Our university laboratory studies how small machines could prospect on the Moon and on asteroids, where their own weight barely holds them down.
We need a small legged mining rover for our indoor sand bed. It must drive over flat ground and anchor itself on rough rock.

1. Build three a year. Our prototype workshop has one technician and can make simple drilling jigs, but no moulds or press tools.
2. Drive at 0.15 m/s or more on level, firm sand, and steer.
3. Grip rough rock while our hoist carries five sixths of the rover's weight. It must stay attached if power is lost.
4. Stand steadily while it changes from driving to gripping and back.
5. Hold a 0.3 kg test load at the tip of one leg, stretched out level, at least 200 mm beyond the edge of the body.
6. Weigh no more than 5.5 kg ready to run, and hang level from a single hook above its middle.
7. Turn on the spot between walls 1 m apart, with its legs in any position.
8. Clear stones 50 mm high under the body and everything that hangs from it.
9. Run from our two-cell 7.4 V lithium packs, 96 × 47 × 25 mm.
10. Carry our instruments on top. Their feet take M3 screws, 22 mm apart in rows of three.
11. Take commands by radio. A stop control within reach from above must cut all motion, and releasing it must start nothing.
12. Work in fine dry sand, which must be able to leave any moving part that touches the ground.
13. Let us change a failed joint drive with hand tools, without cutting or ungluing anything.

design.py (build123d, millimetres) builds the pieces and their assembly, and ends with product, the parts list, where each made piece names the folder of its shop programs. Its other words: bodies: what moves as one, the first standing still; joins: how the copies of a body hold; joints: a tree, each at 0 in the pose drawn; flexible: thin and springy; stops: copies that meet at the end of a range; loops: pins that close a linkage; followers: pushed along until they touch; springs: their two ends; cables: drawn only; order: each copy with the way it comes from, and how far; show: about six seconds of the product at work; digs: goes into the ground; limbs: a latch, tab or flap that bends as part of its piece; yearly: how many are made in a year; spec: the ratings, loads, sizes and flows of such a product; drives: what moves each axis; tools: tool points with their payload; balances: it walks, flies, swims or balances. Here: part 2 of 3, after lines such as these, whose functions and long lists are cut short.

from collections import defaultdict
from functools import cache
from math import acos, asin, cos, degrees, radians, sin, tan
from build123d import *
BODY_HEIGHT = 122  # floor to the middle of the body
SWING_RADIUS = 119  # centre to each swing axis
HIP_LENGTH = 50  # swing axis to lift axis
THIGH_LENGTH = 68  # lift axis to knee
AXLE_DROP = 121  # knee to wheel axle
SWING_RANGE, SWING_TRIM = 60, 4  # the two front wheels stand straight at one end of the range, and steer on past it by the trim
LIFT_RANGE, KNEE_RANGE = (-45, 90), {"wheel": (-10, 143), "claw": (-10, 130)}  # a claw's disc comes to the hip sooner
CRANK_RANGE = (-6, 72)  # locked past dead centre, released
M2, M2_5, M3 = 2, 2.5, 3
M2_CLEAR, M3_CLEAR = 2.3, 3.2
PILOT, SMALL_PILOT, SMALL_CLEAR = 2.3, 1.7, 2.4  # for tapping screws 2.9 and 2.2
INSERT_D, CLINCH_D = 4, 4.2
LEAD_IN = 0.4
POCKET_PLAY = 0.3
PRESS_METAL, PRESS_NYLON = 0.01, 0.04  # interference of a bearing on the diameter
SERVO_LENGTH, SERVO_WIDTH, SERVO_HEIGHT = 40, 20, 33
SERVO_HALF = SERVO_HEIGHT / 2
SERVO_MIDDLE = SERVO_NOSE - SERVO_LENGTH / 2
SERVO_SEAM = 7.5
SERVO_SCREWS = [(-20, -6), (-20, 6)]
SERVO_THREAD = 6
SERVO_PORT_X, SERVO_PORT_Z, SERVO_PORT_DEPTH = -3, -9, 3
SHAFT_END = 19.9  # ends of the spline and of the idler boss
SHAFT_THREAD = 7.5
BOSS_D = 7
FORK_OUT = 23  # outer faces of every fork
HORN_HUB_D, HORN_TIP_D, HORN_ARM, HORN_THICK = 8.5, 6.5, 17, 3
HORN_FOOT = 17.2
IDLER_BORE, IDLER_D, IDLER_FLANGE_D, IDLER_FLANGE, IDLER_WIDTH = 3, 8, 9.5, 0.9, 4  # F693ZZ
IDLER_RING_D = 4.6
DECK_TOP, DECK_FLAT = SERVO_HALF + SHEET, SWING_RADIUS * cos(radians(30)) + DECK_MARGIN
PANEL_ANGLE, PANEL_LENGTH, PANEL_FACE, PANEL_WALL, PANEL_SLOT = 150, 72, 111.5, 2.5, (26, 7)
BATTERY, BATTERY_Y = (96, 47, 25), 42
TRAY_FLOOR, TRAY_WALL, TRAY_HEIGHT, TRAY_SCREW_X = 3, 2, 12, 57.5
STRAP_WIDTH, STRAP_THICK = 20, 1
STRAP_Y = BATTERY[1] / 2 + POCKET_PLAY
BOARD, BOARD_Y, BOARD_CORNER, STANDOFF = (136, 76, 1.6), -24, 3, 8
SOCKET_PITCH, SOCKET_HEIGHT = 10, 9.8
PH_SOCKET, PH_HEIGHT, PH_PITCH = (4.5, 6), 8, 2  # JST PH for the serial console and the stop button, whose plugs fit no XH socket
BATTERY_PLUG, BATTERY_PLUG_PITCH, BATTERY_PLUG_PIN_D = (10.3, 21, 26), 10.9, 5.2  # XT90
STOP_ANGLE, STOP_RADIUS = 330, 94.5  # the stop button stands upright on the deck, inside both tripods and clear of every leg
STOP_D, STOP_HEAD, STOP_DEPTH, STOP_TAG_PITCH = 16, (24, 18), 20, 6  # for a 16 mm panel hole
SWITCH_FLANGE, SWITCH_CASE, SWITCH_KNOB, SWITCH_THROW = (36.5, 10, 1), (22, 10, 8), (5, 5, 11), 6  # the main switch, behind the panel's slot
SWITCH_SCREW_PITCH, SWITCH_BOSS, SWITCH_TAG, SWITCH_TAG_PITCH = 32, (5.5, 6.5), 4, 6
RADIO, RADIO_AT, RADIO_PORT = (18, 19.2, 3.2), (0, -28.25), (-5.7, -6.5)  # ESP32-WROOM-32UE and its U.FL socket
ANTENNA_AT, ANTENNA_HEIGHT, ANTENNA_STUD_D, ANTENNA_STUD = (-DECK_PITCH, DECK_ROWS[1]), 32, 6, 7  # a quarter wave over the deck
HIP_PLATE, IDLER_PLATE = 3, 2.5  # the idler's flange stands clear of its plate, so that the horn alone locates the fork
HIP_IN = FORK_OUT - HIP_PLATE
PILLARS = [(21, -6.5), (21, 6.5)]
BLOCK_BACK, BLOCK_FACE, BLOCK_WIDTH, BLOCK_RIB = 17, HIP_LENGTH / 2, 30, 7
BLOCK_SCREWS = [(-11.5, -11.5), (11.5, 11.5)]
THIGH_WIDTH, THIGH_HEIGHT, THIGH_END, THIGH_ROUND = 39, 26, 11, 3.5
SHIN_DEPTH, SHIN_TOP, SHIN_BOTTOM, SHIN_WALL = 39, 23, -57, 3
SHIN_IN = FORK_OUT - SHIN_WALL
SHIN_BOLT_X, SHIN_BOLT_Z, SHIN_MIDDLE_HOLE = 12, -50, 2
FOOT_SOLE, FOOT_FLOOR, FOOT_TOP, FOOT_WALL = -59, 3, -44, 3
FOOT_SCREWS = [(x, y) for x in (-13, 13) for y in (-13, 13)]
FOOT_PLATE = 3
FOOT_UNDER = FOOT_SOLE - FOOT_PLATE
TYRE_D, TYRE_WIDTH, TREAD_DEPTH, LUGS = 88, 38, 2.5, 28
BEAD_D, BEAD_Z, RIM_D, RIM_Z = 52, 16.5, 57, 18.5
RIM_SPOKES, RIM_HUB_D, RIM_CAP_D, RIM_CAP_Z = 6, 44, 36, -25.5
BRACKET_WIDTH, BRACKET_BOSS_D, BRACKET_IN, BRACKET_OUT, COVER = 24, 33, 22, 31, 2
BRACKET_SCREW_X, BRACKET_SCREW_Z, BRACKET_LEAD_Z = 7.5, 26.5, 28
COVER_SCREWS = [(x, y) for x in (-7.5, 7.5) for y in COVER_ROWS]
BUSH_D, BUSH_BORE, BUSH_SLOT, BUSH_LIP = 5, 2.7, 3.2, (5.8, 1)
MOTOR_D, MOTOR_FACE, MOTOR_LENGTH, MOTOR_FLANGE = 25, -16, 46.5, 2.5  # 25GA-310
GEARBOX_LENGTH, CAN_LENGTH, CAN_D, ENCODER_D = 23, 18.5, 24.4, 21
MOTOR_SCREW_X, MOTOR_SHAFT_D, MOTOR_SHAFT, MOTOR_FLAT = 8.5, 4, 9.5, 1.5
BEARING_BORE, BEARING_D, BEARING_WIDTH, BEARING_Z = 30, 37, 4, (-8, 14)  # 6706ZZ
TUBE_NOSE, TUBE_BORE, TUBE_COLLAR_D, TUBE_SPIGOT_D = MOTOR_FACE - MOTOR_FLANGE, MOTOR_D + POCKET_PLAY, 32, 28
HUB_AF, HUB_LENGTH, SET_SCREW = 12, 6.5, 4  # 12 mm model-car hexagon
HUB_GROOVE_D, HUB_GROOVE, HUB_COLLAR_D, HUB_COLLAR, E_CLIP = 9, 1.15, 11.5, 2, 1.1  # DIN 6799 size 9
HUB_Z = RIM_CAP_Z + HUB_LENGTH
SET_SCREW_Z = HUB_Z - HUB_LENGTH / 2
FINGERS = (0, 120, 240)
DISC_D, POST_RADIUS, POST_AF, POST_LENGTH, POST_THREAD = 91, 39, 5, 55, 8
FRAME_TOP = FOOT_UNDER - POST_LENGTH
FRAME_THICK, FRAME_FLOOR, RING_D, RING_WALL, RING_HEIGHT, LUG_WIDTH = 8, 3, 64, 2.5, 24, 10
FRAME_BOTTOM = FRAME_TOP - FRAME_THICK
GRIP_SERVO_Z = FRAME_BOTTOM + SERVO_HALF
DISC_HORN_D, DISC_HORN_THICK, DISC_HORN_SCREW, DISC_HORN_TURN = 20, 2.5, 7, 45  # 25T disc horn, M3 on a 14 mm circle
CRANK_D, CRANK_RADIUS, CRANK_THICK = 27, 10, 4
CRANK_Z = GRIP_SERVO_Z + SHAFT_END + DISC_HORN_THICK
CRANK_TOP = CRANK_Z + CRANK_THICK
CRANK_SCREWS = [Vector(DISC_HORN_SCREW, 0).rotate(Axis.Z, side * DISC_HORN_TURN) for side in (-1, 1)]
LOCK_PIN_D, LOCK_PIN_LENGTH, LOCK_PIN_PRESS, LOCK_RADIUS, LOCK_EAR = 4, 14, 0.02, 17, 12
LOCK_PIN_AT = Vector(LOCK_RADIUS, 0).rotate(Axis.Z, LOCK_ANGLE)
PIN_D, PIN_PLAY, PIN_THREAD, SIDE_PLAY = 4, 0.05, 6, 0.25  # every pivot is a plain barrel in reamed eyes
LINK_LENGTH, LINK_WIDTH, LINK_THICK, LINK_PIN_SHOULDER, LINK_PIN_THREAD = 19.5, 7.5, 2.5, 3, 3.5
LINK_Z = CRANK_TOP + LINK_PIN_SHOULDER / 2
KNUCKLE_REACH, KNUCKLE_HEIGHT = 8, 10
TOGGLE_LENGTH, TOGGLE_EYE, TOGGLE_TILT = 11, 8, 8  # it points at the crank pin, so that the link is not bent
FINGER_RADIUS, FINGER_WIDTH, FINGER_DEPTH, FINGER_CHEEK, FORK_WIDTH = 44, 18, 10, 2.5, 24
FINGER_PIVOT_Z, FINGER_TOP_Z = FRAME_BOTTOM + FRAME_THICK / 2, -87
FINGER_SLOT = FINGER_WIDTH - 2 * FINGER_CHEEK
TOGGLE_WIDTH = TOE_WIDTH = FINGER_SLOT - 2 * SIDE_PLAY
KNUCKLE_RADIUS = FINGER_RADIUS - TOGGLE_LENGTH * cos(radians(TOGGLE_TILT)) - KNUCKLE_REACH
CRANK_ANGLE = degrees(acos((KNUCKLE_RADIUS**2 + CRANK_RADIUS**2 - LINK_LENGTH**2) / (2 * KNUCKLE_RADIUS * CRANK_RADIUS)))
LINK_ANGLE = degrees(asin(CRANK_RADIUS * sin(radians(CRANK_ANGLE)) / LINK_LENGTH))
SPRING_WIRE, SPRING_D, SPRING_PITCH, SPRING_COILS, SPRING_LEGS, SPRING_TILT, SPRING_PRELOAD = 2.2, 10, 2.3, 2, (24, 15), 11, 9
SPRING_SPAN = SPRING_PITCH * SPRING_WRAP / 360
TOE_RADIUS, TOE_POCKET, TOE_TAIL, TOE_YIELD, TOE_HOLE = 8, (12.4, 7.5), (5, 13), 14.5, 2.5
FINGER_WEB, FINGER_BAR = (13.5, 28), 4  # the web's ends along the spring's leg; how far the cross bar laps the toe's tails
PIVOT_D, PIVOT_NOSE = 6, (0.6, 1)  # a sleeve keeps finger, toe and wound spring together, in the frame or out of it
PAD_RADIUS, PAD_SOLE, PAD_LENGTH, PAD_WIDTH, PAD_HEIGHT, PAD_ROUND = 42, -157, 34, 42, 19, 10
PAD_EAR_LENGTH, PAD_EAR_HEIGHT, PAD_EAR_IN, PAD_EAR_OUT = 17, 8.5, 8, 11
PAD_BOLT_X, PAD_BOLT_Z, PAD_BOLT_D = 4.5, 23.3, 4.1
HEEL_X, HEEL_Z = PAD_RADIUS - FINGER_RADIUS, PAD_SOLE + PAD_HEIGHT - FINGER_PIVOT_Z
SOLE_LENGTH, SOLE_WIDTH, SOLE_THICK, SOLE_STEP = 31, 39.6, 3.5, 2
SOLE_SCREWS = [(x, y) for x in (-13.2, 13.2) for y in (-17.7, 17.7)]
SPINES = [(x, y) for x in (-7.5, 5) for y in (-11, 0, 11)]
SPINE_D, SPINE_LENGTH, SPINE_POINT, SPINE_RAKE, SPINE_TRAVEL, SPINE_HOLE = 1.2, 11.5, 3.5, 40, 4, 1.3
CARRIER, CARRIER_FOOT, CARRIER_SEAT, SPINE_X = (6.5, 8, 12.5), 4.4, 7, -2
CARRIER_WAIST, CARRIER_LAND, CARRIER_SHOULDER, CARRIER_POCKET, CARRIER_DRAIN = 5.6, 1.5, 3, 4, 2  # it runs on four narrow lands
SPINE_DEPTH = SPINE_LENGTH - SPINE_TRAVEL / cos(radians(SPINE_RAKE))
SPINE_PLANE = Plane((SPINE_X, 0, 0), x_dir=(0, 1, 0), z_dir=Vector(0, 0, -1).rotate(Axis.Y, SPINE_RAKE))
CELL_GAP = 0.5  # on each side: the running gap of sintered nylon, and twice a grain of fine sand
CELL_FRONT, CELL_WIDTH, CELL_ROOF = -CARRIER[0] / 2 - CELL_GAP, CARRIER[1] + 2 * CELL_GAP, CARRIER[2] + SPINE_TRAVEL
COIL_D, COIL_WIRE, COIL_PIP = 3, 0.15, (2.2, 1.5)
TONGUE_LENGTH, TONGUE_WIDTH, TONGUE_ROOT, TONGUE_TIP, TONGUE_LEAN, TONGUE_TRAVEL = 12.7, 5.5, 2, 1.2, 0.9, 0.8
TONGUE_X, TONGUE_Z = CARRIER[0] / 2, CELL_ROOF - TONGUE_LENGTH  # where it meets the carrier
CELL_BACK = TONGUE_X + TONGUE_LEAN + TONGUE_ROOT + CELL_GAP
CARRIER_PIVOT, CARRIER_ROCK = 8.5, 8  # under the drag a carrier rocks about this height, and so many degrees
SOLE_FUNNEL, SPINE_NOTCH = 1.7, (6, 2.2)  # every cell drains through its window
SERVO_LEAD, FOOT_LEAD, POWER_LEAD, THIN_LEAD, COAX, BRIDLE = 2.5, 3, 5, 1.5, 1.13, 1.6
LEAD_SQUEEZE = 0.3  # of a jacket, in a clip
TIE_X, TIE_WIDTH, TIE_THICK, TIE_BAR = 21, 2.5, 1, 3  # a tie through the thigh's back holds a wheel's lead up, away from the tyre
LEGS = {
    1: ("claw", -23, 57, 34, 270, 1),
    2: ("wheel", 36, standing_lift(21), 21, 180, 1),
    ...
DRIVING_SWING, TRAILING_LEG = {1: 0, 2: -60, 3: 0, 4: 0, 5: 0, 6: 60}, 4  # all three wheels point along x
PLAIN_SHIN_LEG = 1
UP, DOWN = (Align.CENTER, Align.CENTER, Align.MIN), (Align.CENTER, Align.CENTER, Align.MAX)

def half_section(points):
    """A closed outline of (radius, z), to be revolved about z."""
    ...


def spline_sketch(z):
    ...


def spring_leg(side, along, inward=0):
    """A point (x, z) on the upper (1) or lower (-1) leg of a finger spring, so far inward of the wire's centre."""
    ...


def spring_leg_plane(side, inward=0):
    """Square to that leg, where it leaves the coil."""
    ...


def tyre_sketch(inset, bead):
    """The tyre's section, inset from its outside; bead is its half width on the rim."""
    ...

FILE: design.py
@cache
def make_toggle():
    with BuildPart() as toggle:
        with BuildSketch():
            with Locations((TOGGLE_LENGTH / 2, 0)):
                SlotCenterToCenter(TOGGLE_LENGTH, TOGGLE_EYE)
            with Locations((0, 0), (TOGGLE_LENGTH, 0)):
                Circle(PIN_D / 2, mode=Mode.SUBTRACT)
        extrude(amount=TOGGLE_WIDTH / 2, both=True)
    return toggle.part


@cache
def make_finger():
    """A lever about its origin. The toggle pushes its top out, and its web takes the toe along by the spring's upper leg.
    Round that leg it is a closed box, which guides the knuckle against the side thrust of its link.
    The toe's tails rest on the cross bar; when the toe has yielded fully, its heel meets the ends of the cheeks."""
    top, half, bend = FINGER_TOP_Z - FINGER_PIVOT_Z, FINGER_DEPTH / 2, radians(TOE_YIELD)
    end = (HEEL_Z + PAD_EAR_HEIGHT) / cos(bend) + half * tan(bend)
    low, high = (spring_leg(1, along, SPRING_WIRE / 2) for along in FINGER_WEB)
    with BuildPart() as finger:
        with BuildSketch(Plane.XZ):
            with Locations((0, end)):
                Rectangle(FINGER_DEPTH, top - end, align=(Align.CENTER, Align.MIN))
            with Locations((0, top)):
                Circle(half)
                Circle(PIN_D / 2, mode=Mode.SUBTRACT)
            Circle(PIVOT_D / 2, mode=Mode.SUBTRACT)
        extrude(amount=FINGER_WIDTH / 2, both=True)
        with BuildSketch(Plane.XZ):  # all between the cheeks but box and cross bar
            Rectangle(2 * FINGER_DEPTH, 3 * top)
            with Locations((0, low[1])):
                Rectangle(FINGER_DEPTH, high[1] - low[1], align=(Align.CENTER, Align.MIN), mode=Mode.SUBTRACT)
            with Locations((TOE_TAIL[0] / 2, TOE_TAIL[1])):
                Rectangle(half, 2 * FINGER_BAR, align=(Align.MIN, Align.CENTER), mode=Mode.SUBTRACT)
        extrude(amount=FINGER_SLOT / 2, both=True, mode=Mode.SUBTRACT)
        with BuildSketch(Plane.XZ):  # the leg's channel, open at both ends to let sand through
            Polygon(low, (TOE_TAIL[0] / 2, low[1]), (TOE_TAIL[0] / 2, high[1]), high, align=None)
        extrude(amount=TOE_POCKET[1] / 2 + SIDE_PLAY, both=True, mode=Mode.SUBTRACT)
    return finger.part


@cache
def make_toe():
    """The finger's lower end, which carries the pad. It turns on the finger's own pivot, and houses the spring."""
    heel_top, bolt_z = HEEL_Z + PAD_EAR_HEIGHT, PAD_SOLE + PAD_BOLT_Z - FINGER_PIVOT_Z
    with BuildPart() as toe:
        with BuildSketch(Plane.XZ):
            Circle(TOE_RADIUS)
            Rectangle(*TOE_TAIL, align=(Align.CENTER, Align.MIN))
            Rectangle(PAD_EAR_LENGTH + 2 * HEEL_X, -heel_top, align=(Align.CENTER, Align.MAX))
            Circle(PIVOT_D / 2, mode=Mode.SUBTRACT)
        extrude(amount=TOE_WIDTH / 2, both=True)
        with Locations((HEEL_X, 0, HEEL_Z)):
            Box(PAD_EAR_LENGTH, 2 * PAD_EAR_IN - POCKET_PLAY, PAD_EAR_HEIGHT, align=UP)
        with BuildSketch(Plane.XZ):  # the spring drops in along its lower leg
            Circle(TOE_POCKET[0] / 2)
            Rectangle(TOE_POCKET[0], 2 * TOE_TAIL[1], rotation=SPRING_TILT, align=(Align.CENTER, Align.MIN))
        extrude(amount=TOE_POCKET[1] / 2, both=True, mode=Mode.SUBTRACT)
        with BuildSketch(spring_leg_plane(-1, (SPRING_WIRE - TOE_HOLE) / 2)):
            Circle(TOE_HOLE / 2)
        extrude(amount=-2 * HEEL_Z, mode=Mode.SUBTRACT)
        with Locations(Plane.XZ):
            with Locations((HEEL_X - PAD_BOLT_X, bolt_z), (HEEL_X + PAD_BOLT_X, bolt_z)):
                Hole(PAD_BOLT_D / 2)
    return toe.part


@cache
def make_pivot_sleeve():
    """Its nose leads through finger, toe and spring, and its head is pressed into the near cheek. The toe turns on it, and it turns on the frame's pin."""
    bore, shank, head = PIN_D / 2, (PIVOT_D - PIN_PLAY) / 2, (PIVOT_D + PRESS_NYLON) / 2
    with BuildPart() as sleeve:
        revolve(half_section([(bore, 0), (head, 0), (head, POCKET_PLAY - FINGER_CHEEK), (shank, -FINGER_CHEEK), (shank, PIVOT_NOSE[1] - FINGER_WIDTH),
                              (shank - PIVOT_NOSE[0], -FINGER_WIDTH), (bore, -FINGER_WIDTH)]), Axis.Z)
        CounterSinkHole(bore, bore + POCKET_PLAY, None, 90)
    return sleeve.part


@cache
def make_finger_spring():
    with BuildPart() as spring:
        with BuildSketch(Plane.XZ):
            Circle((SPRING_D + SPRING_WIRE) / 2)
            Circle((SPRING_D - SPRING_WIRE) / 2, mode=Mode.SUBTRACT)
        extrude(amount=(SPRING_SPAN + SPRING_WIRE) / 2, both=True)
        for side, length in zip((1, -1), SPRING_LEGS):
            with BuildSketch(spring_leg_plane(side)):
                Circle(SPRING_WIRE / 2 - 0.01)
            extrude(amount=length)
    return spring.part


def spine_cell():
    """The room round one carrier, and the slot behind it, in which a tapered tongue hangs free from the roof."""
    root = TONGUE_X + TONGUE_LEAN
    with BuildPart() as cell:
        with BuildSketch():
            with Locations((CELL_FRONT, 0)):
                Rectangle(TONGUE_X + TONGUE_TRAVEL - CELL_FRONT, CELL_WIDTH, align=(Align.MIN, Align.CENTER))
            Rectangle(CELL_BACK, TONGUE_WIDTH + 2 * CELL_GAP, align=(Align.MIN, Align.CENTER))
        extrude(amount=CELL_ROOF)
        with BuildSketch(Plane.XZ):
            Polygon((TONGUE_X, TONGUE_Z), (TONGUE_X + TONGUE_TIP, TONGUE_Z), (root + TONGUE_ROOT, CELL_ROOF), (root, CELL_ROOF), align=None)
        extrude(amount=TONGUE_WIDTH / 2, both=True, mode=Mode.SUBTRACT)
        with Locations((0, 0, CELL_ROOF)):  # the spring seats on this pip
            Cone(COIL_PIP[0] / 4, COIL_PIP[0] / 2, COIL_PIP[1], align=DOWN, mode=Mode.SUBTRACT)
    return cell.part


@cache
def make_pad():
    with BuildPart() as pad:
        with BuildSketch(Plane.YZ) as arch:
            Rectangle(PAD_WIDTH, PAD_HEIGHT, align=(Align.CENTER, Align.MIN))
            fillet(arch.vertices().group_by(Axis.Y)[-1], PAD_ROUND - 0.5)
            fillet(arch.vertices().group_by(Axis.Y)[0], 1)
        extrude(amount=PAD_LENGTH / 2, both=True)
        fillet(pad.faces().filter_by(Axis.X).edges(), 0.8)
        with Locations((0, 0, PAD_HEIGHT)):
            with GridLocations(0, PAD_EAR_IN + PAD_EAR_OUT, 1, 2):
                Box(PAD_EAR_LENGTH, PAD_EAR_OUT - PAD_EAR_IN, PAD_EAR_HEIGHT, align=UP)
        chamfer(pad.edges().group_by(Axis.Z)[-1], LEAD_IN)
        with Locations(Plane.XZ):
            with Locations((-PAD_BOLT_X, PAD_BOLT_Z), (PAD_BOLT_X, PAD_BOLT_Z)):
                Hole(PAD_BOLT_D / 2)
        Box(SOLE_LENGTH + POCKET_PLAY, SOLE_WIDTH + POCKET_PLAY, SOLE_THICK, align=UP, mode=Mode.SUBTRACT)
        with Locations(*SPINES):
            add(spine_cell(), mode=Mode.SUBTRACT)
        with Locations(*[Pos(x, y, SOLE_THICK) * Rot(180, 0, 0) for x, y in SOLE_SCREWS]):
            Hole(SMALL_PILOT / 2, 6.5)
    return pad.part


@cache
def make_pad_sole():
    """Stands on the rock once a spine is pushed flush. Each window is a funnel: it seats the carrier's shoulders, and leaves no ledge for sand."""
    throat, mouth = CELL_WIDTH / 2 - SOLE_FUNNEL, CELL_WIDTH / 2
    with BuildPart() as window:
        with BuildSketch():
            Polygon((CELL_FRONT, -throat), (CELL_BACK - SOLE_FUNNEL, -throat), (CELL_BACK - SOLE_FUNNEL, throat), (CELL_FRONT, throat), align=None)
        extrude(amount=SOLE_THICK - SOLE_FUNNEL)
        with BuildSketch(Plane.XY.offset(SOLE_THICK)) as top:
            Polygon((CELL_FRONT, -mouth), (CELL_BACK, -mouth), (CELL_BACK, mouth), (CELL_FRONT, mouth), align=None)
        loft([window.faces().sort_by(Axis.Z)[-1], top.sketch.face()])
        Box(*SPINE_NOTCH, SOLE_THICK, align=(Align.MAX, Align.CENTER, Align.MIN))  # the spine draws back into this notch
    with BuildPart() as sole:
        Box(SOLE_LENGTH, SOLE_WIDTH, SOLE_THICK, align=UP)
        chamfer(sole.faces().sort_by(Axis.Z)[-1].edges(), 0.3)
        with Locations(*SPINES):
            add(window.part, mode=Mode.SUBTRACT)
        with Locations(*SOLE_SCREWS):
            Hole(SMALL_CLEAR / 2)
            Box(4.6, 4.6, SOLE_STEP, align=UP, mode=Mode.SUBTRACT)
    return sole.part


@cache
def make_spine_carrier():
    """Its foot shows in the sole's window; the spine is bonded in, raked toward the claw's axis. Sand falls out between its lands."""
    length, width, height = CARRIER
    with BuildPart() as carrier:
        with BuildSketch(Plane.YZ):
            Rectangle(CARRIER_FOOT, height, align=(Align.CENTER, Align.MIN))
            with Locations((0, CARRIER_SHOULDER - (width - CARRIER_FOOT) / 2)):
                Trapezoid(width, (width - CARRIER_FOOT) / 2, 45, rotation=180, align=(Align.CENTER, Align.MAX))
            with Locations((0, CARRIER_SHOULDER)):
                Rectangle(width, height - CARRIER_SHOULDER, align=(Align.CENTER, Align.MIN))
        extrude(amount=length / 2, both=True)
        chamfer(carrier.faces().sort_by(Axis.Z)[-1].edges(), LEAD_IN)
        with BuildSketch(Plane.YZ):  # a flute down each side
            Polygon((CARRIER_FOOT / 2, 0), (width, 0), (width, height), (CARRIER_WAIST / 2, height), (CARRIER_WAIST / 2, CARRIER_SEAT - 2), (CARRIER_FOOT / 2, CARRIER_SHOULDER), align=None)
            mirror(about=Plane.YZ)
        extrude(amount=length / 2 - CARRIER_LAND, both=True, mode=Mode.SUBTRACT)
        with Locations((0, 0, height)):
            Hole(CARRIER_POCKET / 2, height - CARRIER_SEAT)
        with Locations(Plane.XZ):  # the spring's pocket drains into the flutes
            with Locations((0, CARRIER_SEAT + CARRIER_DRAIN / 4)):
                Hole(CARRIER_DRAIN / 2)
        with Locations(SPINE_PLANE):
            Hole(SPINE_HOLE / 2, SPINE_DEPTH)
    return carrier.part


# ================================================================ bought units
@cache
def make_servo_case():
    with BuildPart() as case:
        with BuildSketch():
            with Locations((SERVO_MIDDLE, 0)):
                RectangleRounded(SERVO_LENGTH, SERVO_WIDTH, 2)
        extrude(amount=SERVO_HALF, both=True)
        for z in (-SERVO_SEAM, SERVO_SEAM):  # seams of the three-part case
            with BuildSketch(Plane.XY.offset(z + 1)):
                with Locations((SERVO_MIDDLE, 0)):
                    Rectangle(SERVO_LENGTH + 1, SERVO_WIDTH + 1)
                    RectangleRounded(SERVO_LENGTH - 0.6, SERVO_WIDTH - 0.6, 1.7, mode=Mode.SUBTRACT)
            extrude(amount=0.4, mode=Mode.SUBTRACT)
        Cylinder(BOSS_D / 2, SHAFT_END - 0.5, align=DOWN)
        Cylinder(IDLER_RING_D / 2, SHAFT_END, align=DOWN)
        revolve(half_section([(0, 8.9), (7.1, 8.9), (7.1, 12.1), (3.05, 12.1), (3.05, SERVO_HALF), (0, SERVO_HALF)]), Axis.Z, mode=Mode.SUBTRACT)
        with Locations(Plane.XY.rotated((180, 0, 0)).offset(SHAFT_END)):
            Hole(M3 / 2, SHAFT_THREAD)
        with Locations(Plane.XY.offset(SERVO_HALF), Plane.XY.rotated((180, 0, 0)).offset(SERVO_HALF)):
            with Locations(*SERVO_SCREWS):
                Hole(M2 / 2, SERVO_THREAD)
        with Locations(*[(SERVO_PORT_X, side * SERVO_WIDTH / 2, SERVO_PORT_Z) for side in (-1, 1)]):  # keyed bus sockets
            Box(7.5, 2 * SERVO_PORT_DEPTH, 3.6, mode=Mode.SUBTRACT)
    return case.part


@cache
def make_servo_output():
    with BuildPart() as output:
        revolve(half_section([(0, 9), (7, 9), (7, 12), (3, 12), (3, SERVO_HALF + 0.3), (0, SERVO_HALF + 0.3)]), Axis.Z)
        extrude(spline_sketch(SERVO_HALF + 0.3), SHAFT_END - SERVO_HALF - 0.3)
        with Locations((0, 0, SHAFT_END)):
            Hole(M3 / 2, SHAFT_THREAD)
    return output.part


@cache
def make_arm_horn():
    with BuildPart() as horn:
        with BuildSketch(Plane.XY.offset(FORK_OUT)):
            Circle(HORN_HUB_D / 2)
            Polygon((0, -HORN_HUB_D / 2), (HORN_ARM, -HORN_TIP_D / 2), (HORN_ARM, HORN_TIP_D / 2), (0, HORN_HUB_D / 2), align=None)
            with Locations((HORN_ARM, 0)):
                Circle(HORN_TIP_D / 2)
        extrude(amount=HORN_THICK)
        with Locations((0, 0, HORN_FOOT)):
            Cylinder(HORN_HUB_D / 2, FORK_OUT - HORN_FOOT, align=UP)
        extrude(spline_sketch(HORN_FOOT), SHAFT_END - HORN_FOOT, mode=Mode.SUBTRACT)
        with Locations((0, 0, FORK_OUT + HORN_THICK), (HORN_ARM, 0, FORK_OUT + HORN_THICK)):
            Hole(M3_CLEAR / 2)
        with Locations(*[(HORN_ARM * n / 3, 0, FORK_OUT + HORN_THICK) for n in (1, 2)]):
            Hole(1)
    return horn.part


@cache
def make_disc_horn():
    with BuildPart() as horn:
        with Locations((0, 0, SHAFT_END)):
            Cylinder(DISC_HORN_D / 2, DISC_HORN_THICK, align=UP)
            Cylinder(HORN_HUB_D / 2, SHAFT_END - HORN_FOOT, align=DOWN)
        extrude(spline_sketch(HORN_FOOT), SHAFT_END - HORN_FOOT, mode=Mode.SUBTRACT)
        with Locations((0, 0, SHAFT_END)):
            Hole(M3_CLEAR / 2)
            with PolarLocations(DISC_HORN_SCREW, 4):
                Hole(M3 / 2)
    return horn.part


@cache
def make_idler_inner_ring():
    low = IDLER_FLANGE - IDLER_WIDTH
    with BuildPart() as ring:
        revolve(half_section([(IDLER_BORE / 2, low), (IDLER_RING_D / 2, low), (IDLER_RING_D / 2, IDLER_FLANGE), (IDLER_BORE / 2, IDLER_FLANGE)]), Axis.Z)
    return ring.part


@cache
def make_idler_outer_ring():
    low, top, inner, shield, r = IDLER_FLANGE - IDLER_WIDTH, IDLER_FLANGE, IDLER_RING_D / 2 + 0.03, 3.4, IDLER_D / 2
    with BuildPart() as ring:
        revolve(half_section([(inner, low + 0.3), (shield, low + 0.3), (shield, low), (r, low), (r, 0), (IDLER_FLANGE_D / 2, 0), (IDLER_FLANGE_D / 2, top), (shield, top), (shield, top - 0.3), (inner, top - 0.3)]), Axis.Z)
    return ring.part


@cache
def make_wheel_inner_ring():
    with BuildPart() as ring:
        Cylinder(BEARING_BORE / 2 + 1.1, BEARING_WIDTH, align=UP)
        Hole(BEARING_BORE / 2)
    return ring.part


@cache
def make_wheel_outer_ring():
    inner, shield, r, w = BEARING_BORE / 2 + 1.13, BEARING_D / 2 - 1.1, BEARING_D / 2, BEARING_WIDTH
    with BuildPart() as ring:
        revolve(half_section([(inner, 0.3), (shield, 0.3), (shield, 0), (r, 0), (r, w), (shield, w), (shield, w - 0.3), (inner, w - 0.3)]), Axis.Z)
    return ring.part


@cache
def make_wheel_motor():
    """Gearbox, motor can and encoder behind the face at z = 0; the shaft leaves downward."""
    r, can, encoder, can_end = MOTOR_D / 2, CAN_D / 2, ENCODER_D / 2, GEARBOX_LENGTH + CAN_LENGTH
    with BuildPart() as motor:
        revolve(half_section([(2.05, -2.4), (BOSS_D / 2, -2.4), (BOSS_D / 2, 0), (r, 0), (r, GEARBOX_LENGTH), (can, GEARBOX_LENGTH), (can, can_end), (encoder, can_end),
                              (encoder, MOTOR_LENGTH), (0, MOTOR_LENGTH), (0, 5.1), (4.1, 5.1), (4.1, 2.9), (2.05, 2.9)]), Axis.Z)
        with Locations(Plane.XY.rotated((180, 0, 0))):
            with GridLocations(2 * MOTOR_SCREW_X, 0, 2, 1):
                Hole(M3 / 2, 5)
    return motor.part


@cache
def make_wheel_motor_shaft():
    with BuildPart() as shaft:
        revolve(half_section([(0, -MOTOR_SHAFT), (MOTOR_SHAFT_D / 2 - 0.01, -MOTOR_SHAFT), (MOTOR_SHAFT_D / 2 - 0.01, 3), (4, 3), (4, 5), (0, 5)]), Axis.Z)
        with Locations((MOTOR_FLAT + 1, 0, -3)):
            Box(2, MOTOR_SHAFT_D, MOTOR_SHAFT, align=DOWN, mode=Mode.SUBTRACT)
    return shaft.part


@cache
def make_tyre():
    with BuildPart() as groove:
        with BuildSketch(Plane.YZ.offset(BEAD_D / 2 + 9)):
            with BuildLine():
                path = ThreePointArc((7, 2.6), (-2, 10), (-7, TYRE_WIDTH / 2 + 1))
            SlotArc(path, 3)
        extrude(amount=TYRE_D / 4)
        revolve(tyre_sketch(TREAD_DEPTH, BEAD_Z - TREAD_DEPTH), Axis.Z, mode=Mode.SUBTRACT)
    with BuildPart() as tyre:
        revolve(tyre_sketch(0, BEAD_Z), Axis.Z)
        with PolarLocations(0, LUGS):  # chevrons, the two sides half a pitch apart
            add(groove.part, mode=Mode.SUBTRACT)
        with PolarLocations(0, LUGS, start_angle=180 / LUGS):
            add(groove.part.mirror(Plane.XY), mode=Mode.SUBTRACT)
        add(make_foam_insert(), mode=Mode.SUBTRACT)
    return tyre.part


@cache
def make_foam_insert():
    with BuildPart() as foam:
        revolve(tyre_sketch(TREAD_DEPTH + 2, BEAD_Z - 3.5), Axis.Z)
    return foam.part


@cache
def make_battery():
    with BuildPart() as battery:
        Box(*BATTERY, align=UP)
        fillet(battery.edges(), 2)
    return battery.part


@cache
def make_battery_strap():
    low, high = -TRAY_FLOOR, BATTERY[2]
    with BuildPart() as strap:
        with BuildSketch(Plane.YZ):
            with Locations((0, (low + high) / 2)):
                RectangleRounded(2 * (STRAP_Y + STRAP_THICK), high - low + 2 * STRAP_THICK, 1.5)
                RectangleRounded(2 * STRAP_Y, high - low, 0.5, mode=Mode.SUBTRACT)
        extrude(amount=STRAP_WIDTH / 2, both=True)
    return strap.part


@cache
def make_grommet():
    with BuildPart() as grommet:
        Cylinder(BUSH_D / 2 + 1, 1, align=UP)
        Cylinder(BUSH_D / 2 + 0.15, FOOT_PLATE, align=DOWN)
        with Locations((0, 0, -FOOT_PLATE)):
            Cylinder(BUSH_LIP[0] / 2, BUSH_LIP[1], align=DOWN)
        Hole(BUSH_BORE / 2)
        Box(0.2, BUSH_D, 3 * FOOT_PLATE, align=(Align.CENTER, Align.MIN, Align.CENTER), mode=Mode.SUBTRACT)
    return grommet.part


@cache
def make_spine():
    """It leaves its carrier at z = 0."""
    r, tip = SPINE_D / 2, SPINE_LENGTH - SPINE_DEPTH
    with BuildPart() as spine:
        revolve(half_section([(0, -SPINE_DEPTH), (r, -SPINE_DEPTH), (r, tip - SPINE_POINT), (0.02, tip), (0, tip)]), Axis.Z)
    return spine.part


@cache
def make_spine_spring():
    with BuildPart() as spring:
        Cylinder(COIL_D / 2, CELL_ROOF - CARRIER_SEAT, align=UP)
        Hole(COIL_D / 2 - COIL_WIRE)
    return spring.part


@cache
def make_standoff():
    with BuildPart() as standoff:
        with BuildSketch():
            RegularPolygon(2.5, 6, major_radius=False)
            Circle(M3 / 2, mode=Mode.SUBTRACT)
        extrude(amount=STANDOFF)
    return standoff.part


@cache
def make_connector(poles):
    """A JST XH socket with its keyed plug in it."""
    length = 2.5 * poles + 2.4
    with BuildPart() as connector:
        Box(length, 5.75, 7, align=UP)
        Box(length - 1.8, 4.1, SOCKET_HEIGHT, align=UP)
        with Locations((0, -2.3, 0)):
            with GridLocations(length - 5, 0, 2, 1):
                Box(1, 1.1, SOCKET_HEIGHT - 1, align=UP)
    return connector.part


@cache
def make_ph_connector(poles):
    """A JST PH socket with its keyed plug in it."""
    length = PH_PITCH * poles + 1.9
    with BuildPart() as connector:
        Box(length, *PH_SOCKET, align=UP)
        Box(length - 1, PH_SOCKET[0] - 1, PH_HEIGHT, align=UP)
    return connector.part


@cache
def make_battery_plug():
    with BuildPart() as plug:
        with BuildSketch() as outline:
            Rectangle(*BATTERY_PLUG[:2])
            chamfer(outline.vertices().group_by(Axis.Y)[-1], 3)
        extrude(amount=BATTERY_PLUG[2])
        with GridLocations(0, BATTERY_PLUG_PITCH, 1, 2):
            Cylinder(BATTERY_PLUG_PIN_D / 2 - 0.1, BOARD[2] + 1.5, align=DOWN)
    return plug.part


@cache
def make_stop_switch():
    """The panel's face is z = 0."""
    r, head, top, tag = STOP_D / 2, STOP_HEAD[0] / 2, STOP_HEAD[1], 6
    with BuildPart() as switch:
        revolve(half_section([(0, tag - STOP_DEPTH), (r - 0.8, tag - STOP_DEPTH), (r - 0.8, -10), (r, -10), (r, 0), (r + 1.5, 0), (r + 1.5, 4), (6, 4), (6, 9), (head, 9), (head, top), (0, top)]), Axis.Z)
        fillet(switch.faces().sort_by(Axis.Z)[-1].edges(), 6)
        with Locations((0, 0, -STOP_DEPTH)):
            with GridLocations(STOP_TAG_PITCH, 0, 2, 1):
                Box(0.5, 2.8, tag, align=UP)
    return switch.part


@cache
def make_stop_nut():
    with BuildPart() as nut:
        with BuildSketch():
            RegularPolygon(19 / 2, 6, major_radius=False)
            Circle(STOP_D / 2, mode=Mode.SUBTRACT)
        extrude(amount=3)
    return nut.part


@cache
def make_main_switch():
    """Its flange bears on z = 0."""
    with BuildPart() as switch:
        with BuildSketch():
            RectangleRounded(*SWITCH_FLANGE[:2], 2)
            with GridLocations(SWITCH_SCREW_PITCH, 0, 2, 1):
                Circle(SMALL_CLEAR / 2, mode=Mode.SUBTRACT)
        extrude(amount=-SWITCH_FLANGE[2])
        Box(*SWITCH_CASE, align=DOWN)
        with Locations((SWITCH_THROW / 2, 0)):
            Box(*SWITCH_KNOB, align=UP)
        with Locations((0, 0, -SWITCH_CASE[2])):
            with GridLocations(SWITCH_TAG_PITCH, 0, 2, 1):
                Box(0.5, 2.8, SWITCH_TAG, align=DOWN)
    return switch.part


@cache
def make_radio_module():
    """Its carrier board, its shield and its U.FL socket with the antenna's plug on it."""
    with BuildPart() as radio:
        Box(RADIO[0] - 2, RADIO[1] - 2, RADIO[2], align=UP)
        with Locations(RADIO_PORT):
            Box(6, 6, RADIO[2], align=UP, mode=Mode.SUBTRACT)
            Cylinder(1.3, RADIO[2], align=UP)
        Box(RADIO[0], RADIO[1], 0.8, align=UP)
    return radio.part

@cache
def make_antenna():
    """The panel's face is z = 0."""
    stud = ANTENNA_STUD_D / 2
    with BuildPart() as antenna:
        revolve(half_section([(0, -ANTENNA_STUD), (stud, -ANTENNA_STUD), (stud, 0), (stud + 1.5, 0), (stud + 1.5, 2), (1.5, 6), (1.2, ANTENNA_HEIGHT), (0, ANTENNA_HEIGHT)]), Axis.Z)
        fillet(antenna.faces().sort_by(Axis.Z)[-1].edges(), 0.8)
    return antenna.part


@cache
def make_wire_tie():
    """Drawn tight round the thigh's bar, whose flat is z = 0, and round the lead on it."""
    height = TIE_BAR / 2 + FOOT_LEAD - LEAD_SQUEEZE
    with BuildPart() as tie:
        with BuildSketch(Plane.XZ):
            with Locations((0, (height - TIE_BAR) / 2)):
                SlotOverall(height + 2 * TIE_THICK, TIE_BAR + 2 * TIE_THICK, rotation=90)
                SlotOverall(height, TIE_BAR, rotation=90, mode=Mode.SUBTRACT)
        extrude(amount=TIE_WIDTH / 2, both=True)
        with Locations(*[Pos(-TIE_BAR / 2 - 2 * TIE_THICK, (2 * n + 0.5) * TIE_THICK, TIE_BAR / 2 + POCKET_PLAY) * Rot(0, 45 * n, 0) for n in range(4)]):
            Box(3 * TIE_THICK, 2 * TIE_THICK, TIE_THICK)  # the ends, twisted together, lie beside the lead and untwist by hand
    return tie.part


@cache
def make_service_plug():
    with BuildPart() as plug:
        Box(8, 6, 14, align=UP)
        chamfer(plug.edges().filter_by(Axis.Z).group_by(Axis.Y)[0], 1.5)
    return plug.part


@cache
def make_bridle_ferrule():
    with BuildPart() as ferrule:
        Cylinder(4.5, 10)
        fillet(ferrule.edges(), 1.5)
        Hole(3)
    return ferrule.part


# ================================================================ fasteners
def cross_recess(top, span, depth):
    with BuildPart() as recess:
        with Locations((0, 0, top)):
            Box(span, span / 4, depth, align=DOWN)
            Box(span / 4, span, depth, align=DOWN)
    return recess.part


def hexagon_socket(top, across, depth):
    with BuildPart() as socket:
        with BuildSketch(Plane.XY.offset(top)):
            RegularPolygon(across / 2, 6, major_radius=False)
        extrude(amount=-depth)
    return socket.part


@cache
def make_pan_screw(d, length):
    """ISO 7045, or a pan head tapping screw at 2.2 and 2.9."""
    head, high, crown, tip, point = {2: (4, 1.6, 2.4, 1.5, 0.24), 2.5: (5, 2.1, 2.9, 1.9, 0.3), 3: (5.6, 2.4, 3.2, 2.3, 0.36), 2.2: (4.2, 1.8, 2.8, 0.4, 1.76), 2.9: (5.5, 2.4, 3.6, 0.6, 2.32)}[d]
    with BuildPart() as screw:
        revolve(half_section([(0, -length), (tip / 2, -length), (d / 2, point - length), (d / 2, 0), (head / 2, 0), (head / 2, high / 2), (crown / 2, high), (0, high)]), Axis.Z)
        add(cross_recess(high, 0.9 * d, 0.6 * high), mode=Mode.SUBTRACT)
    return screw.part


@cache
def make_sunk_screw(d, length):
    """ISO 10642."""
    head, high = 2.24 * d, 0.62 * d
    with BuildPart() as screw:
        revolve(half_section([(0, -length), (0.4 * d, -length), (d / 2, 0.1 * d - length), (d / 2, -high), (head / 2, 0), (0, 0)]), Axis.Z)
        add(hexagon_socket(0, 2 * d / 3, 0.45 * d), mode=Mode.SUBTRACT)
    return screw.part


@cache
def make_set_screw():
    with BuildPart() as screw:
        revolve(half_section([(0, -SET_SCREW), (1.15, -SET_SCREW), (M3 / 2, 0.36 - SET_SCREW), (M3 / 2, 0), (0, 0)]), Axis.Z)
        add(hexagon_socket(0, 1.5, 1.5), mode=Mode.SUBTRACT)
    return screw.part


@cache
def make_shoulder_screw():
    r, top, tip = (PIN_D - PIN_PLAY) / 2, LINK_PIN_SHOULDER, -LINK_PIN_THREAD
    with BuildPart() as screw:
        revolve(half_section([(0, tip), (1.15, tip), (M3 / 2, tip + 0.4), (M3 / 2, 0), (r, 0), (r, top), (3.2, top), (3.2, top + 1.7), (2.9, top + 2), (0, top + 2)]), Axis.Z)
        add(hexagon_socket(top + 2, 2, 1.5), mode=Mode.SUBTRACT)
    return screw.part


@cache
def make_binding_post(length):
    """A headed barrel, tapped M3 at its end: the screw tightens on the barrel, and not on the eyes."""
    r = (PIN_D - PIN_PLAY) / 2
    with BuildPart() as post:
        revolve(half_section([(0, -length), (r - 0.2, -length), (r, 0.2 - length), (r, 0), (3, 0), (3, 1), (1.8, 2), (0, 2)]), Axis.Z)
        add(cross_recess(2, 2.7, 1.4), mode=Mode.SUBTRACT)
        with Locations((0, 0, -length)):
            Hole(M3 / 2, PIN_THREAD)
    return post.part


@cache
def make_lock_pin():
    """ISO 2338."""
    with BuildPart() as dowel:
        Cylinder(LOCK_PIN_D / 2, LOCK_PIN_LENGTH, align=UP)
        chamfer(dowel.edges().filter_by(GeomType.CIRCLE), LEAD_IN)
    return dowel.part


@cache
def make_e_clip():
    """DIN 6799, size 9."""
    with BuildPart() as clip:
        with BuildSketch():
            Circle(18.5 / 2)
            Circle(HUB_GROOVE_D / 2, mode=Mode.SUBTRACT)
            Rectangle(18.5, 7.6, align=(Align.MIN, Align.CENTER), mode=Mode.SUBTRACT)
        extrude(amount=E_CLIP)
    return clip.part


@cache
def make_nut():
    """ISO 4032 M3."""
    with BuildPart() as nut:
        with BuildSketch():
            RegularPolygon(5.5 / 2, 6, major_radius=False)
        extrude(amount=2.4)
        Hole(M3 / 2)
    return nut.part


@cache
def make_antenna_nut():
    """ISO 4035 M6 x 0.75."""
    with BuildPart() as nut:
        with BuildSketch():
            RegularPolygon(10 / 2, 6, major_radius=False)
        extrude(amount=3)
        Hole(ANTENNA_STUD_D / 2)
    return nut.part


@cache
def make_clinch_nut():
    with BuildPart() as nut:
        Cylinder(3.15, 1.5, align=UP)
        Cylinder(CLINCH_D / 2, 0.9, align=DOWN)
        Hole(M3 / 2)
    return nut.part


@cache
def make_insert():
    with BuildPart() as insert:
        Cylinder(INSERT_D / 2, SHIN_WALL, align=DOWN)
        Hole(M3 / 2)
    return insert.part


# ================================================================ where each copy stands
X, Y, Z = Vector(1, 0, 0), Vector(0, 1, 0), Vector(0, 0, 1)
BODY = Pos(0, 0, BODY_HEIGHT)
BELLY = BODY * Pos(0, 0, -DECK_TOP)
BOARD_PLACE = BELLY * Pos(0, BOARD_Y, STANDOFF)
BOARD_TOP = BOARD_PLACE * Pos(0, 0, BOARD[2])
BATTERY_PLACE = BELLY * Pos(0, BATTERY_Y, 0)
STOP_PLACE = BODY * Rot(0, 0, STOP_ANGLE) * Pos(STOP_RADIUS, 0, DECK_TOP) * Rot(0, 0, 90)
ANTENNA_PLACE = BODY * Pos(*ANTENNA_AT, DECK_TOP)
PANEL_PLACE = BODY * Rot(0, 0, PANEL_ANGLE) * Pos(PANEL_FACE, 0, 0)
SWITCH_PLACE = PANEL_PLACE * Location(Plane.YZ.offset(-PANEL_WALL - SWITCH_BOSS[1]))
SERVICE_PLUGS = [BODY * Pos(102, 75, 80), BODY * Pos(72, -72, DECK_TOP + 3) * Rot(0, 0, 130) * Rot(90, 0, 0)]
CONSOLE_PLUG = BODY * Pos(76, -92, 34) * Rot(0, 0, 120) * Rot(90, 0, 0)
FLIP = Rot(180, 0, 0)
JOINTED_PAD = "Pad-1"  # every carrier slides on its spring and rocks on its tongue; the nine pads are alike, and one lists these joints for all
SERVO_DRIVE = {"rated": 1.4, "peak": 3.4, "speed": 300, "brake": False}
WHEEL_DRIVE = {"rated": 0.25, "peak": 0.8, "speed": 360, "brake": False}

places, place_of, bodies = defaultdict(list), {}, defaultdict(list, body=[])
joins, joints, loops, stops, springs, limbs, followers, drives, tools, order, cables = ([] for _ in range(11))


def spot(frame, *point):
    return (frame * Pos(*point)).position


def way(frame, direction):
    return spot(frame, *direction) - frame.position


def facing(frame, point, direction, x_dir=None):
    """A place at a point of the frame, with its z along the direction."""
    return frame * Location(Plane(point, x_dir=x_dir, z_dir=direction))


def copy(piece, place, body):
    places[piece].append(place)
    name = f"{piece}-{len(places[piece])}"
    place_of[name] = place
    bodies[body].append(name)
    return name


def put(steps, names, direction=None, travel=0):
    steps.append({"put": list(names), **({"from": list(direction), "travel": travel} if direction else {})})


def fit(steps, piece, spots, body, travel=15):
    """Copies that go in side by side, each down its own z."""
    names = [copy(piece, place, body) for place in spots]
    put(steps, names, way(spots[0], Z), travel)
    return names


def group(name, steps):
    order.append({"group": name, "steps": steps})
    return [f"@{name}"]


def hinge(name, on, moves, frame, axis=Z, limits=None, now=0):
    joints.append({"name": name, "type": "hinge", "on": on, "moves": moves, "at": list(frame.position), "axis": list(way(frame, axis))})
    if limits:
        joints[-1]["range"] = [round(limit - now, 1) for limit in limits]


def servo(case, output, fixed, moving, joint, kind="Servo case"):
    pair = [copy(kind, case, fixed), copy(kind.replace("case", "output"), output, moving)]
    drives.append({"joint": joint, "by": pair, **SERVO_DRIVE})
    return pair


def close_joint(steps, output, fixed, moving, pressed_into=None):
    """Horn and idler bearing go through the fork from outside, and three screws hold them."""
    fit(steps, "Arm horn", [output], moving)
    fit(steps, "Screw M3x10", [output * Pos(0, 0, FORK_OUT + HORN_THICK)], moving)
    fit(steps, "Screw M3x6", [output * Pos(HORN_ARM, 0, FORK_OUT + HORN_THICK)], moving)
    seat = output * FLIP * Pos(0, 0, FORK_OUT)
    rings = [copy("Idler outer ring", seat, moving), copy("Idler inner ring", seat, fixed)]
    put(steps, rings, way(seat, Z), 10)
    if pressed_into:
        joins.append([rings[0], pressed_into, "press"])
    fit(steps, "Screw M3x10", [seat * Pos(0, 0, IDLER_FLANGE)], fixed)


def pin(steps, frame, length, body, axis=-Y):
    """A binding post through a stack of its length, with its screw from the other side."""
    fit(steps, f"Binding post 4x{length}", [facing(frame, axis * length / 2, axis)], body, length + 4)
    fit(steps, "Screw M3x5", [facing(frame, -axis * length / 2, -axis)], body, 8)


def leg_frames(leg):
    _, swing, lift, tilt, turn, _ = LEGS[leg]
    corner = BODY * Rot(0, 0, 60 * (leg - 1)) * Pos(SWING_RADIUS, 0, 0)
    hip = corner * Rot(0, 0, swing)
    thigh = hip * Pos(HIP_LENGTH, 0, 0) * Rot(0, -lift, 0)
    shin = thigh * Pos(THIGH_LENGTH, 0, 0) * Rot(0, lift - tilt, 0)
    return corner, hip, thigh, shin, shin * Rot(0, 0, turn)


def build_wheel(leg, foot):
    fixed, moving = f"shin {leg}", f"wheel {leg}"
    axle = facing(foot, (0, 0, -AXLE_DROP), Y, -X)
    out = way(axle, Z)

    steps = []
    tyre, foam, rim = copy("Tyre", axle, moving), copy("Foam insert", axle, moving), copy("Rim", axle, moving)
    put(steps, [rim])
    put(steps, [tyre, foam], out, 42)
    joins.append([tyre, rim, "glue"])
    sleeve = fit(steps, "Hub sleeve", [axle], moving, 35)[0]
    joins.append([sleeve, rim, "glue"])
    for z in BEARING_Z:
        rings = [copy("Wheel outer ring", axle * Pos(0, 0, z), moving), copy("Wheel inner ring", axle * Pos(0, 0, z), fixed)]
        put(steps, rings, out, 35)
        joins.append([rings[0], sleeve, "press"])
        if z == BEARING_Z[0]:
            fit(steps, "Bearing spacer", [axle * Pos(0, 0, z + BEARING_WIDTH)], moving, 30)
    wheel = group(f"wheel {leg}", steps)

    steps = []
    bracket, tube = copy("Wheel bracket", axle, fixed), copy("Axle tube", axle, fixed)
    put(steps, [bracket])
    put(steps, [tube], -out, 15)
    joins.append([tube, bracket, "glue"])
    motor = [copy("Wheel motor", axle * Pos(0, 0, MOTOR_FACE), fixed), copy("Wheel motor shaft", axle * Pos(0, 0, MOTOR_FACE), moving)]
    put(steps, motor, out, 62)
    fit(steps, "Sunk screw M3x6", [axle * Pos(x, 0, TUBE_NOSE) * FLIP for x in (-MOTOR_SCREW_X, MOTOR_SCREW_X)], fixed)
    put(steps, [copy("Wheel hub", axle * Pos(0, 0, HUB_Z) * Rot(0, 0, -90), moving)], -out, 12)
    fit(steps, "Set screw M3x4", [facing(axle, (MOTOR_FLAT + SET_SCREW, 0, SET_SCREW_Z), X)], moving)
    fit(steps, "Bracket cover", [axle * Pos(0, 0, BRACKET_OUT)], fixed)
    fit(steps, "Tapping screw 2.2x6.5", [axle * Pos(x, y, BRACKET_OUT + COVER) for x, y in COVER_SCREWS], fixed)
    put(steps, wheel, -out, 50)
    put(steps, [copy("E-clip 9", axle * Pos(0, 0, RIM_CAP_Z - E_CLIP), moving)], way(axle, -X), 20)
    plate = fit(steps, "Wheel plate", [foot * Pos(0, 0, FOOT_UNDER)], fixed)[0]
    joins.append([fit(steps, "Grommet", [foot * Pos(0, BRACKET_LEAD_Z, FOOT_SOLE)], fixed)[0], plate, "press"])
    fit(steps, "Tapping screw 2.9x16", [foot * Pos(x, BRACKET_SCREW_Z, FOOT_SOLE) for x in (-BRACKET_SCREW_X, BRACKET_SCREW_X)], fixed, 20)
    hinge(f"wheel {leg}", fixed, moving, axle, Z * cos(radians(LEGS[leg][4])))
    drives.append({"joint": f"wheel {leg}", "by": motor, **WHEEL_DRIVE})
    return steps


def build_toe(pivot, finger_body, toe_body):
    """The pad with its spines, on the toe with its spring: their steps, and the toe's name."""
    sole = pivot * Pos(HEEL_X, 0, HEEL_Z - PAD_HEIGHT)
    steps, down = [], way(sole, -Z)
    pad, plate = copy("Pad", sole, toe_body), copy("Pad sole", sole, toe_body)
    put(steps, [pad])
    for n, (x, y) in enumerate(SPINES, 1):
        cell = sole * Pos(x, y)
        body = f"spine {n}" if pad == JOINTED_PAD else toe_body
        sub, carrier = [], copy("Spine carrier", cell, body)
        put(sub, [carrier])
        joins.append([fit(sub, "Spine", [cell * Location(SPINE_PLANE)], body, 10)[0], carrier, "glue"])
        coil = fit(sub, "Spine spring", [cell * Pos(0, 0, CARRIER_SEAT)], body, 8)[0]
        put(steps, group(carrier.lower(), sub), down, 20)
        if pad == JOINTED_PAD:
            tongue, half, about = f"tongue {n}", (TONGUE_WIDTH + CELL_GAP) / 2, list(way(cell, -Y))
            joints.append({"name": body, "type": "turn-slide", "on": toe_body, "moves": body, "at": list(spot(cell, -CARRIER[0] / 2, 0, CARRIER_PIVOT)), "axis": list(-down),
                           "about": about, "range": {"slide": [0, SPINE_TRAVEL], "turn": [0, CARRIER_ROCK]}})
            stops.extend({"joint": f"{body}.{move}", "at": at, "between": [carrier, other]} for move, at, other in (("slide", 0, plate), ("slide", SPINE_TRAVEL, pad), ("turn", CARRIER_ROCK, pad)))
            springs.append({"copy": coil, "from": [body, list(spot(cell, 0, 0, CARRIER_SEAT))], "to": [toe_body, list(spot(cell, 0, 0, CELL_ROOF))]})
            limbs.append({"name": tongue, "of": pad, "box": [[x + TONGUE_X - 0.1, y - half, TONGUE_Z - 0.1], [x + CELL_BACK - CELL_GAP / 2, y + half, CELL_ROOF - 0.1]],
                          "at": list(spot(cell, TONGUE_X + TONGUE_LEAN + TONGUE_ROOT / 2, 0, CELL_ROOF)), "axis": about, "range": [0, round(degrees(TONGUE_TRAVEL / TONGUE_LENGTH), 1)]})
            followers.append({"joint": tongue, "between": [pad, carrier], "toward": -1})
    put(steps, [plate], down, 12)
    fit(steps, "Tapping screw 2.2x6.5", [sole * Pos(x, y, SOLE_STEP) * FLIP for x, y in SOLE_SCREWS], toe_body)
    toe = fit(steps, "Toe", [pivot], toe_body)[0]
    for x in (-PAD_BOLT_X, PAD_BOLT_X):
        pin(steps, sole * Pos(x, 0, PAD_BOLT_Z), 2 * PAD_EAR_OUT, toe_body)
    spring = copy("Finger spring", pivot, toe_body)
    put(steps, [spring], way(pivot, -spring_leg_plane(-1).z_dir), 30)
    upper, lower = (list(spot(pivot, spring_leg_plane(side).offset(length).origin)) for side, length in zip((1, -1), SPRING_LEGS))
    springs.append({"copy": spring, "from": [toe_body, lower], "to": [finger_body, upper]})
    return steps, toe


def build_claw(leg, foot):
    fixed, crank_body = f"shin {leg}", f"crank {leg}"
    up, crank = way(foot, Z), foot * Rot(0, 0, CRANK_ANGLE)
    output, shut = crank * Rot(0, 0, DISC_HORN_TURN) * Pos(0, 0, GRIP_SERVO_Z), round(CRANK_RANGE[0] - CRANK_ANGLE, 1)

    steps = []
    put(steps, [copy("Claw frame", foot * Pos(0, 0, FRAME_BOTTOM), fixed)])
    drive = servo(foot * Pos(0, 0, GRIP_SERVO_Z), output, fixed, crank_body, f"grip {leg}", "Grip servo case")
    put(steps, drive, up, 30)
    fit(steps, "Screw M2x8", [foot * Pos(x, y, FRAME_BOTTOM - FRAME_FLOOR) * FLIP for x, y in SERVO_SCREWS], fixed)
    fit(steps, "Disc horn", [output], crank_body)
    sub, plate = [], copy("Crank", crank * Pos(0, 0, CRANK_Z), crank_body)
    put(sub, [plate])
    lock = fit(sub, "Lock pin", [crank * Pos(LOCK_PIN_AT.X, LOCK_PIN_AT.Y, CRANK_TOP) * FLIP], crank_body)[0]
    joins.append([lock, plate, "press"])  # from below, until it is flush with the face that lies on the anvil
    put(steps, group(crank_body, sub), up, 15)
    fit(steps, "Sunk screw M3x8", [crank * Pos(at.X, at.Y, CRANK_TOP) for at in CRANK_SCREWS], crank_body)
    fit(steps, "Screw M3x12", [crank * Pos(0, 0, CRANK_TOP)], crank_body)
    hinge(f"grip {leg}", fixed, crank_body, foot * Pos(0, 0, CRANK_Z), Z, CRANK_RANGE, CRANK_ANGLE)

    for letter, angle in zip("abc", FINGERS):
        toe_body, finger_body, toggle_body, knuckle_body, link_body = (f"{part} {leg}{letter}" for part in ("toe", "finger", "toggle", "knuckle", "link"))
        ray = foot * Rot(0, 0, angle)
        pivot, top = ray * Pos(FINGER_RADIUS, 0, FINGER_PIVOT_Z), ray * Pos(FINGER_RADIUS, 0, FINGER_TOP_Z)
        wrist = top * Rot(0, TOGGLE_TILT, 0) * Pos(-TOGGLE_LENGTH, 0, 0)
        knuckle_pin = ray * Pos(KNUCKLE_RADIUS, 0, LINK_Z)
        crank_pin = ray * Rot(0, 0, CRANK_ANGLE) * Pos(CRANK_RADIUS, 0, LINK_Z) * Rot(0, 0, -CRANK_ANGLE - LINK_ANGLE)

        sub, toe = build_toe(pivot, finger_body, toe_body)
        finger = fit(sub, "Finger", [pivot], finger_body, 40)[0]
        joins.append([fit(sub, "Pivot sleeve", [facing(pivot, Y * FINGER_WIDTH / 2, Y)], finger_body, FINGER_WIDTH + 4)[0], finger, "press"])
        put(sub, [copy("Toggle", facing(wrist, (0, 0, 0), -Y, X), toggle_body)], up, 15)
        pin(sub, top, FINGER_WIDTH, finger_body)
        put(steps, group(finger_body, sub), way(ray, X), 40)
        pin(steps, pivot, FORK_WIDTH, fixed, Y)

        sub, link = [], copy("Link", crank_pin * Pos(0, 0, -LINK_THICK / 2), link_body)
        knuckle = copy("Knuckle", knuckle_pin, knuckle_body)
        put(sub, [link])
        put(sub, [knuckle], way(ray, X), 14)
        pin(sub, knuckle_pin, KNUCKLE_HEIGHT, knuckle_body, Z)
        put(steps, group(link_body, sub), up, 20)
        fit(steps, "Shoulder screw", [crank_pin * Pos(0, 0, -LINK_PIN_SHOULDER / 2)], crank_body)
        pin(steps, wrist, FINGER_WIDTH, knuckle_body)

        hinge(link_body, crank_body, link_body, crank_pin)
        hinge(knuckle_body, link_body, knuckle_body, knuckle_pin)
        hinge(finger_body, fixed, finger_body, pivot, Y)
        hinge(toggle_body, finger_body, toggle_body, top, Y)
        hinge(toe_body, finger_body, toe_body, pivot, -Y, (0, TOE_YIELD))
        joints[-1]["after"] = {f"grip {leg}": shut}  # a toe yields by as much as its finger has closed
        stops.extend({"joint": toe_body, "at": at, "between": [toe, finger]} for at in (0, TOE_YIELD))
        for side in (-1, 1):  # the wrist pin bears in both cheeks of the knuckle
            loops.append({"between": [knuckle_body, toggle_body], "at": list(spot(wrist, 0, side * TOGGLE_WIDTH / 2, 0)), "axis": list(way(wrist, Y))})
    stops.append({"joint": f"grip {leg}", "at": shut, "between": [lock, drive[0]]})

    posts = [foot * Rot(0, 0, angle + 60) * Pos(POST_RADIUS, 0, 0) for angle in FINGERS]
    fit(steps, "Cage post", [post * Pos(0, 0, FRAME_TOP) for post in posts], fixed, 50)
    fit(steps, "Screw M3x14", [post * Pos(0, 0, FRAME_BOTTOM) * FLIP for post in posts], fixed, 18)
    disc = fit(steps, "Claw disc", [foot * Pos(0, 0, FOOT_UNDER)], fixed)
    fit(steps, "Screw M3x8", [post * Pos(0, 0, FOOT_SOLE) for post in posts], fixed)
    tools.append({"on": disc[0], "at": list(spot(foot, 0, 0, PAD_SOLE)), "payload_kg": 0.3})
    return steps


def build_leg(leg):
    """Builds one leg aside, and gives its group."""
    kind, swing, lift, tilt, _, _ = LEGS[leg]
    _, hip, thigh, shin, foot = leg_frames(leg)
    hip_body, thigh_body, shin_body = f"hip {leg}", f"thigh {leg}", f"shin {leg}"
    lift_case, lift_output = facing(thigh, (0, 0, 0), -Y, -X), facing(hip, (HIP_LENGTH, 0, 0), -Y, -X)
    knee_case, knee_output = facing(thigh, (THIGH_LENGTH, 0, 0), -Y, X), facing(shin, (0, 0, 0), -Y, -Z)
    swing_range = [end * (SWING_RANGE + SWING_TRIM * (DRIVING_SWING[leg] == end * SWING_RANGE)) for end in (-1, 1)]
    hinge(f"swing {leg}", "body", hip_body, hip, Z, swing_range, swing)
    hinge(f"lift {leg}", hip_body, thigh_body, thigh, -Y, LIFT_RANGE, lift)
    hinge(f"knee {leg}", thigh_body, shin_body, shin, Y, KNEE_RANGE[kind], 90 + lift - tilt)

    steps = (build_wheel if kind == "wheel" else build_claw)(leg, foot)
    fit(steps, "Foot bracket", [shin], shin_body)
    fit(steps, "Screw M3x6", [shin * Pos(x, y, FOOT_SOLE + FOOT_FLOOR) for x, y in FOOT_SCREWS], shin_body, 20)
    shell = fit(steps, "Plain shin" if leg == PLAIN_SHIN_LEG else "Shin", [shin], shin_body, 20)[0]
    joins.append([fit(steps, "Insert M3x3", [knee_output * Pos(HORN_ARM, 0, FORK_OUT)], shin_body)[0], shell, "press"])  # knurled, and melted in
    for side in (-1, 1):
        fit(steps, "Screw M3x10", [facing(shin, (x, side * FORK_OUT, SHIN_BOLT_Z), Y * side) for x in (-SHIN_BOLT_X, SHIN_BOLT_X)], shin_body)
        for x in (-SHIN_BOLT_X, SHIN_BOLT_X):
            nut = copy("Nut M3", facing(shin, (x, side * (SHIN_IN - FOOT_WALL), SHIN_BOLT_Z), Y * -side, X), shin_body)
            steps.append({"put": [nut], "path": [list(way(shin, (0, -side * 8, 0))), list(way(shin, (x * 3.5, 0, 0)))]})
    shin_group = group(shin_body, steps)

    steps = []
    housing = copy("Thigh", thigh, thigh_body)
    put(steps, [housing])
    if kind == "wheel":
        tie = copy("Wire tie", thigh * Pos(TIE_X, 0, THIGH_HEIGHT / 2), thigh_body)
        steps.append({"put": [tie], "in_place": "tied"})  # twisted shut once the lead lies in it
        joins.append([tie, housing, "tie"])
    for case, output, moving, joint in ((lift_case, lift_output, hip_body, "lift"), (knee_case, knee_output, shin_body, "knee")):
        put(steps, servo(case, output, thigh_body, moving, f"{joint} {leg}"), way(case, X), 45)
        for face in (case, case * FLIP):
            fit(steps, "Sunk screw M2x8", [face * Pos(x, y, THIGH_WIDTH / 2) for x, y in SERVO_SCREWS], thigh_body)
    thigh_group = group(thigh_body, steps)

    steps = []
    blocks = [copy("Swing block", hip, hip_body), copy("Lift block", lift_output, hip_body)]
    put(steps, blocks[:1])
    put(steps, blocks[1:], way(hip, X), 10)
    fit(steps, "Tapping screw 2.9x16", [facing(hip, (BLOCK_BACK, y, z), -X) for y, z in BLOCK_SCREWS], hip_body, 20)
    for fork, block in zip((hip, lift_output), blocks):
        joins.extend([pillar, block, "glue"] for pillar in fit(steps, "Fork pillar", [fork * Pos(x, y) for x, y in PILLARS], hip_body, 48))
        for piece, face, thick in (("Horn plate", fork, HIP_PLATE), ("Idler plate", fork * FLIP, IDLER_PLATE)):
            fit(steps, piece, [face * Pos(0, 0, HIP_IN)], hip_body)
            fit(steps, "Screw M2.5x6", [face * Pos(x, y, HIP_IN + thick) for x, y in PILLARS], hip_body)
    put(steps, thigh_group, way(hip, X), 45)
    close_joint(steps, lift_output, thigh_body, hip_body)
    put(steps, shin_group, way(shin, X), 60)
    close_joint(steps, knee_output, thigh_body, shin_body, shell)
    return group(f"leg {leg}", steps)
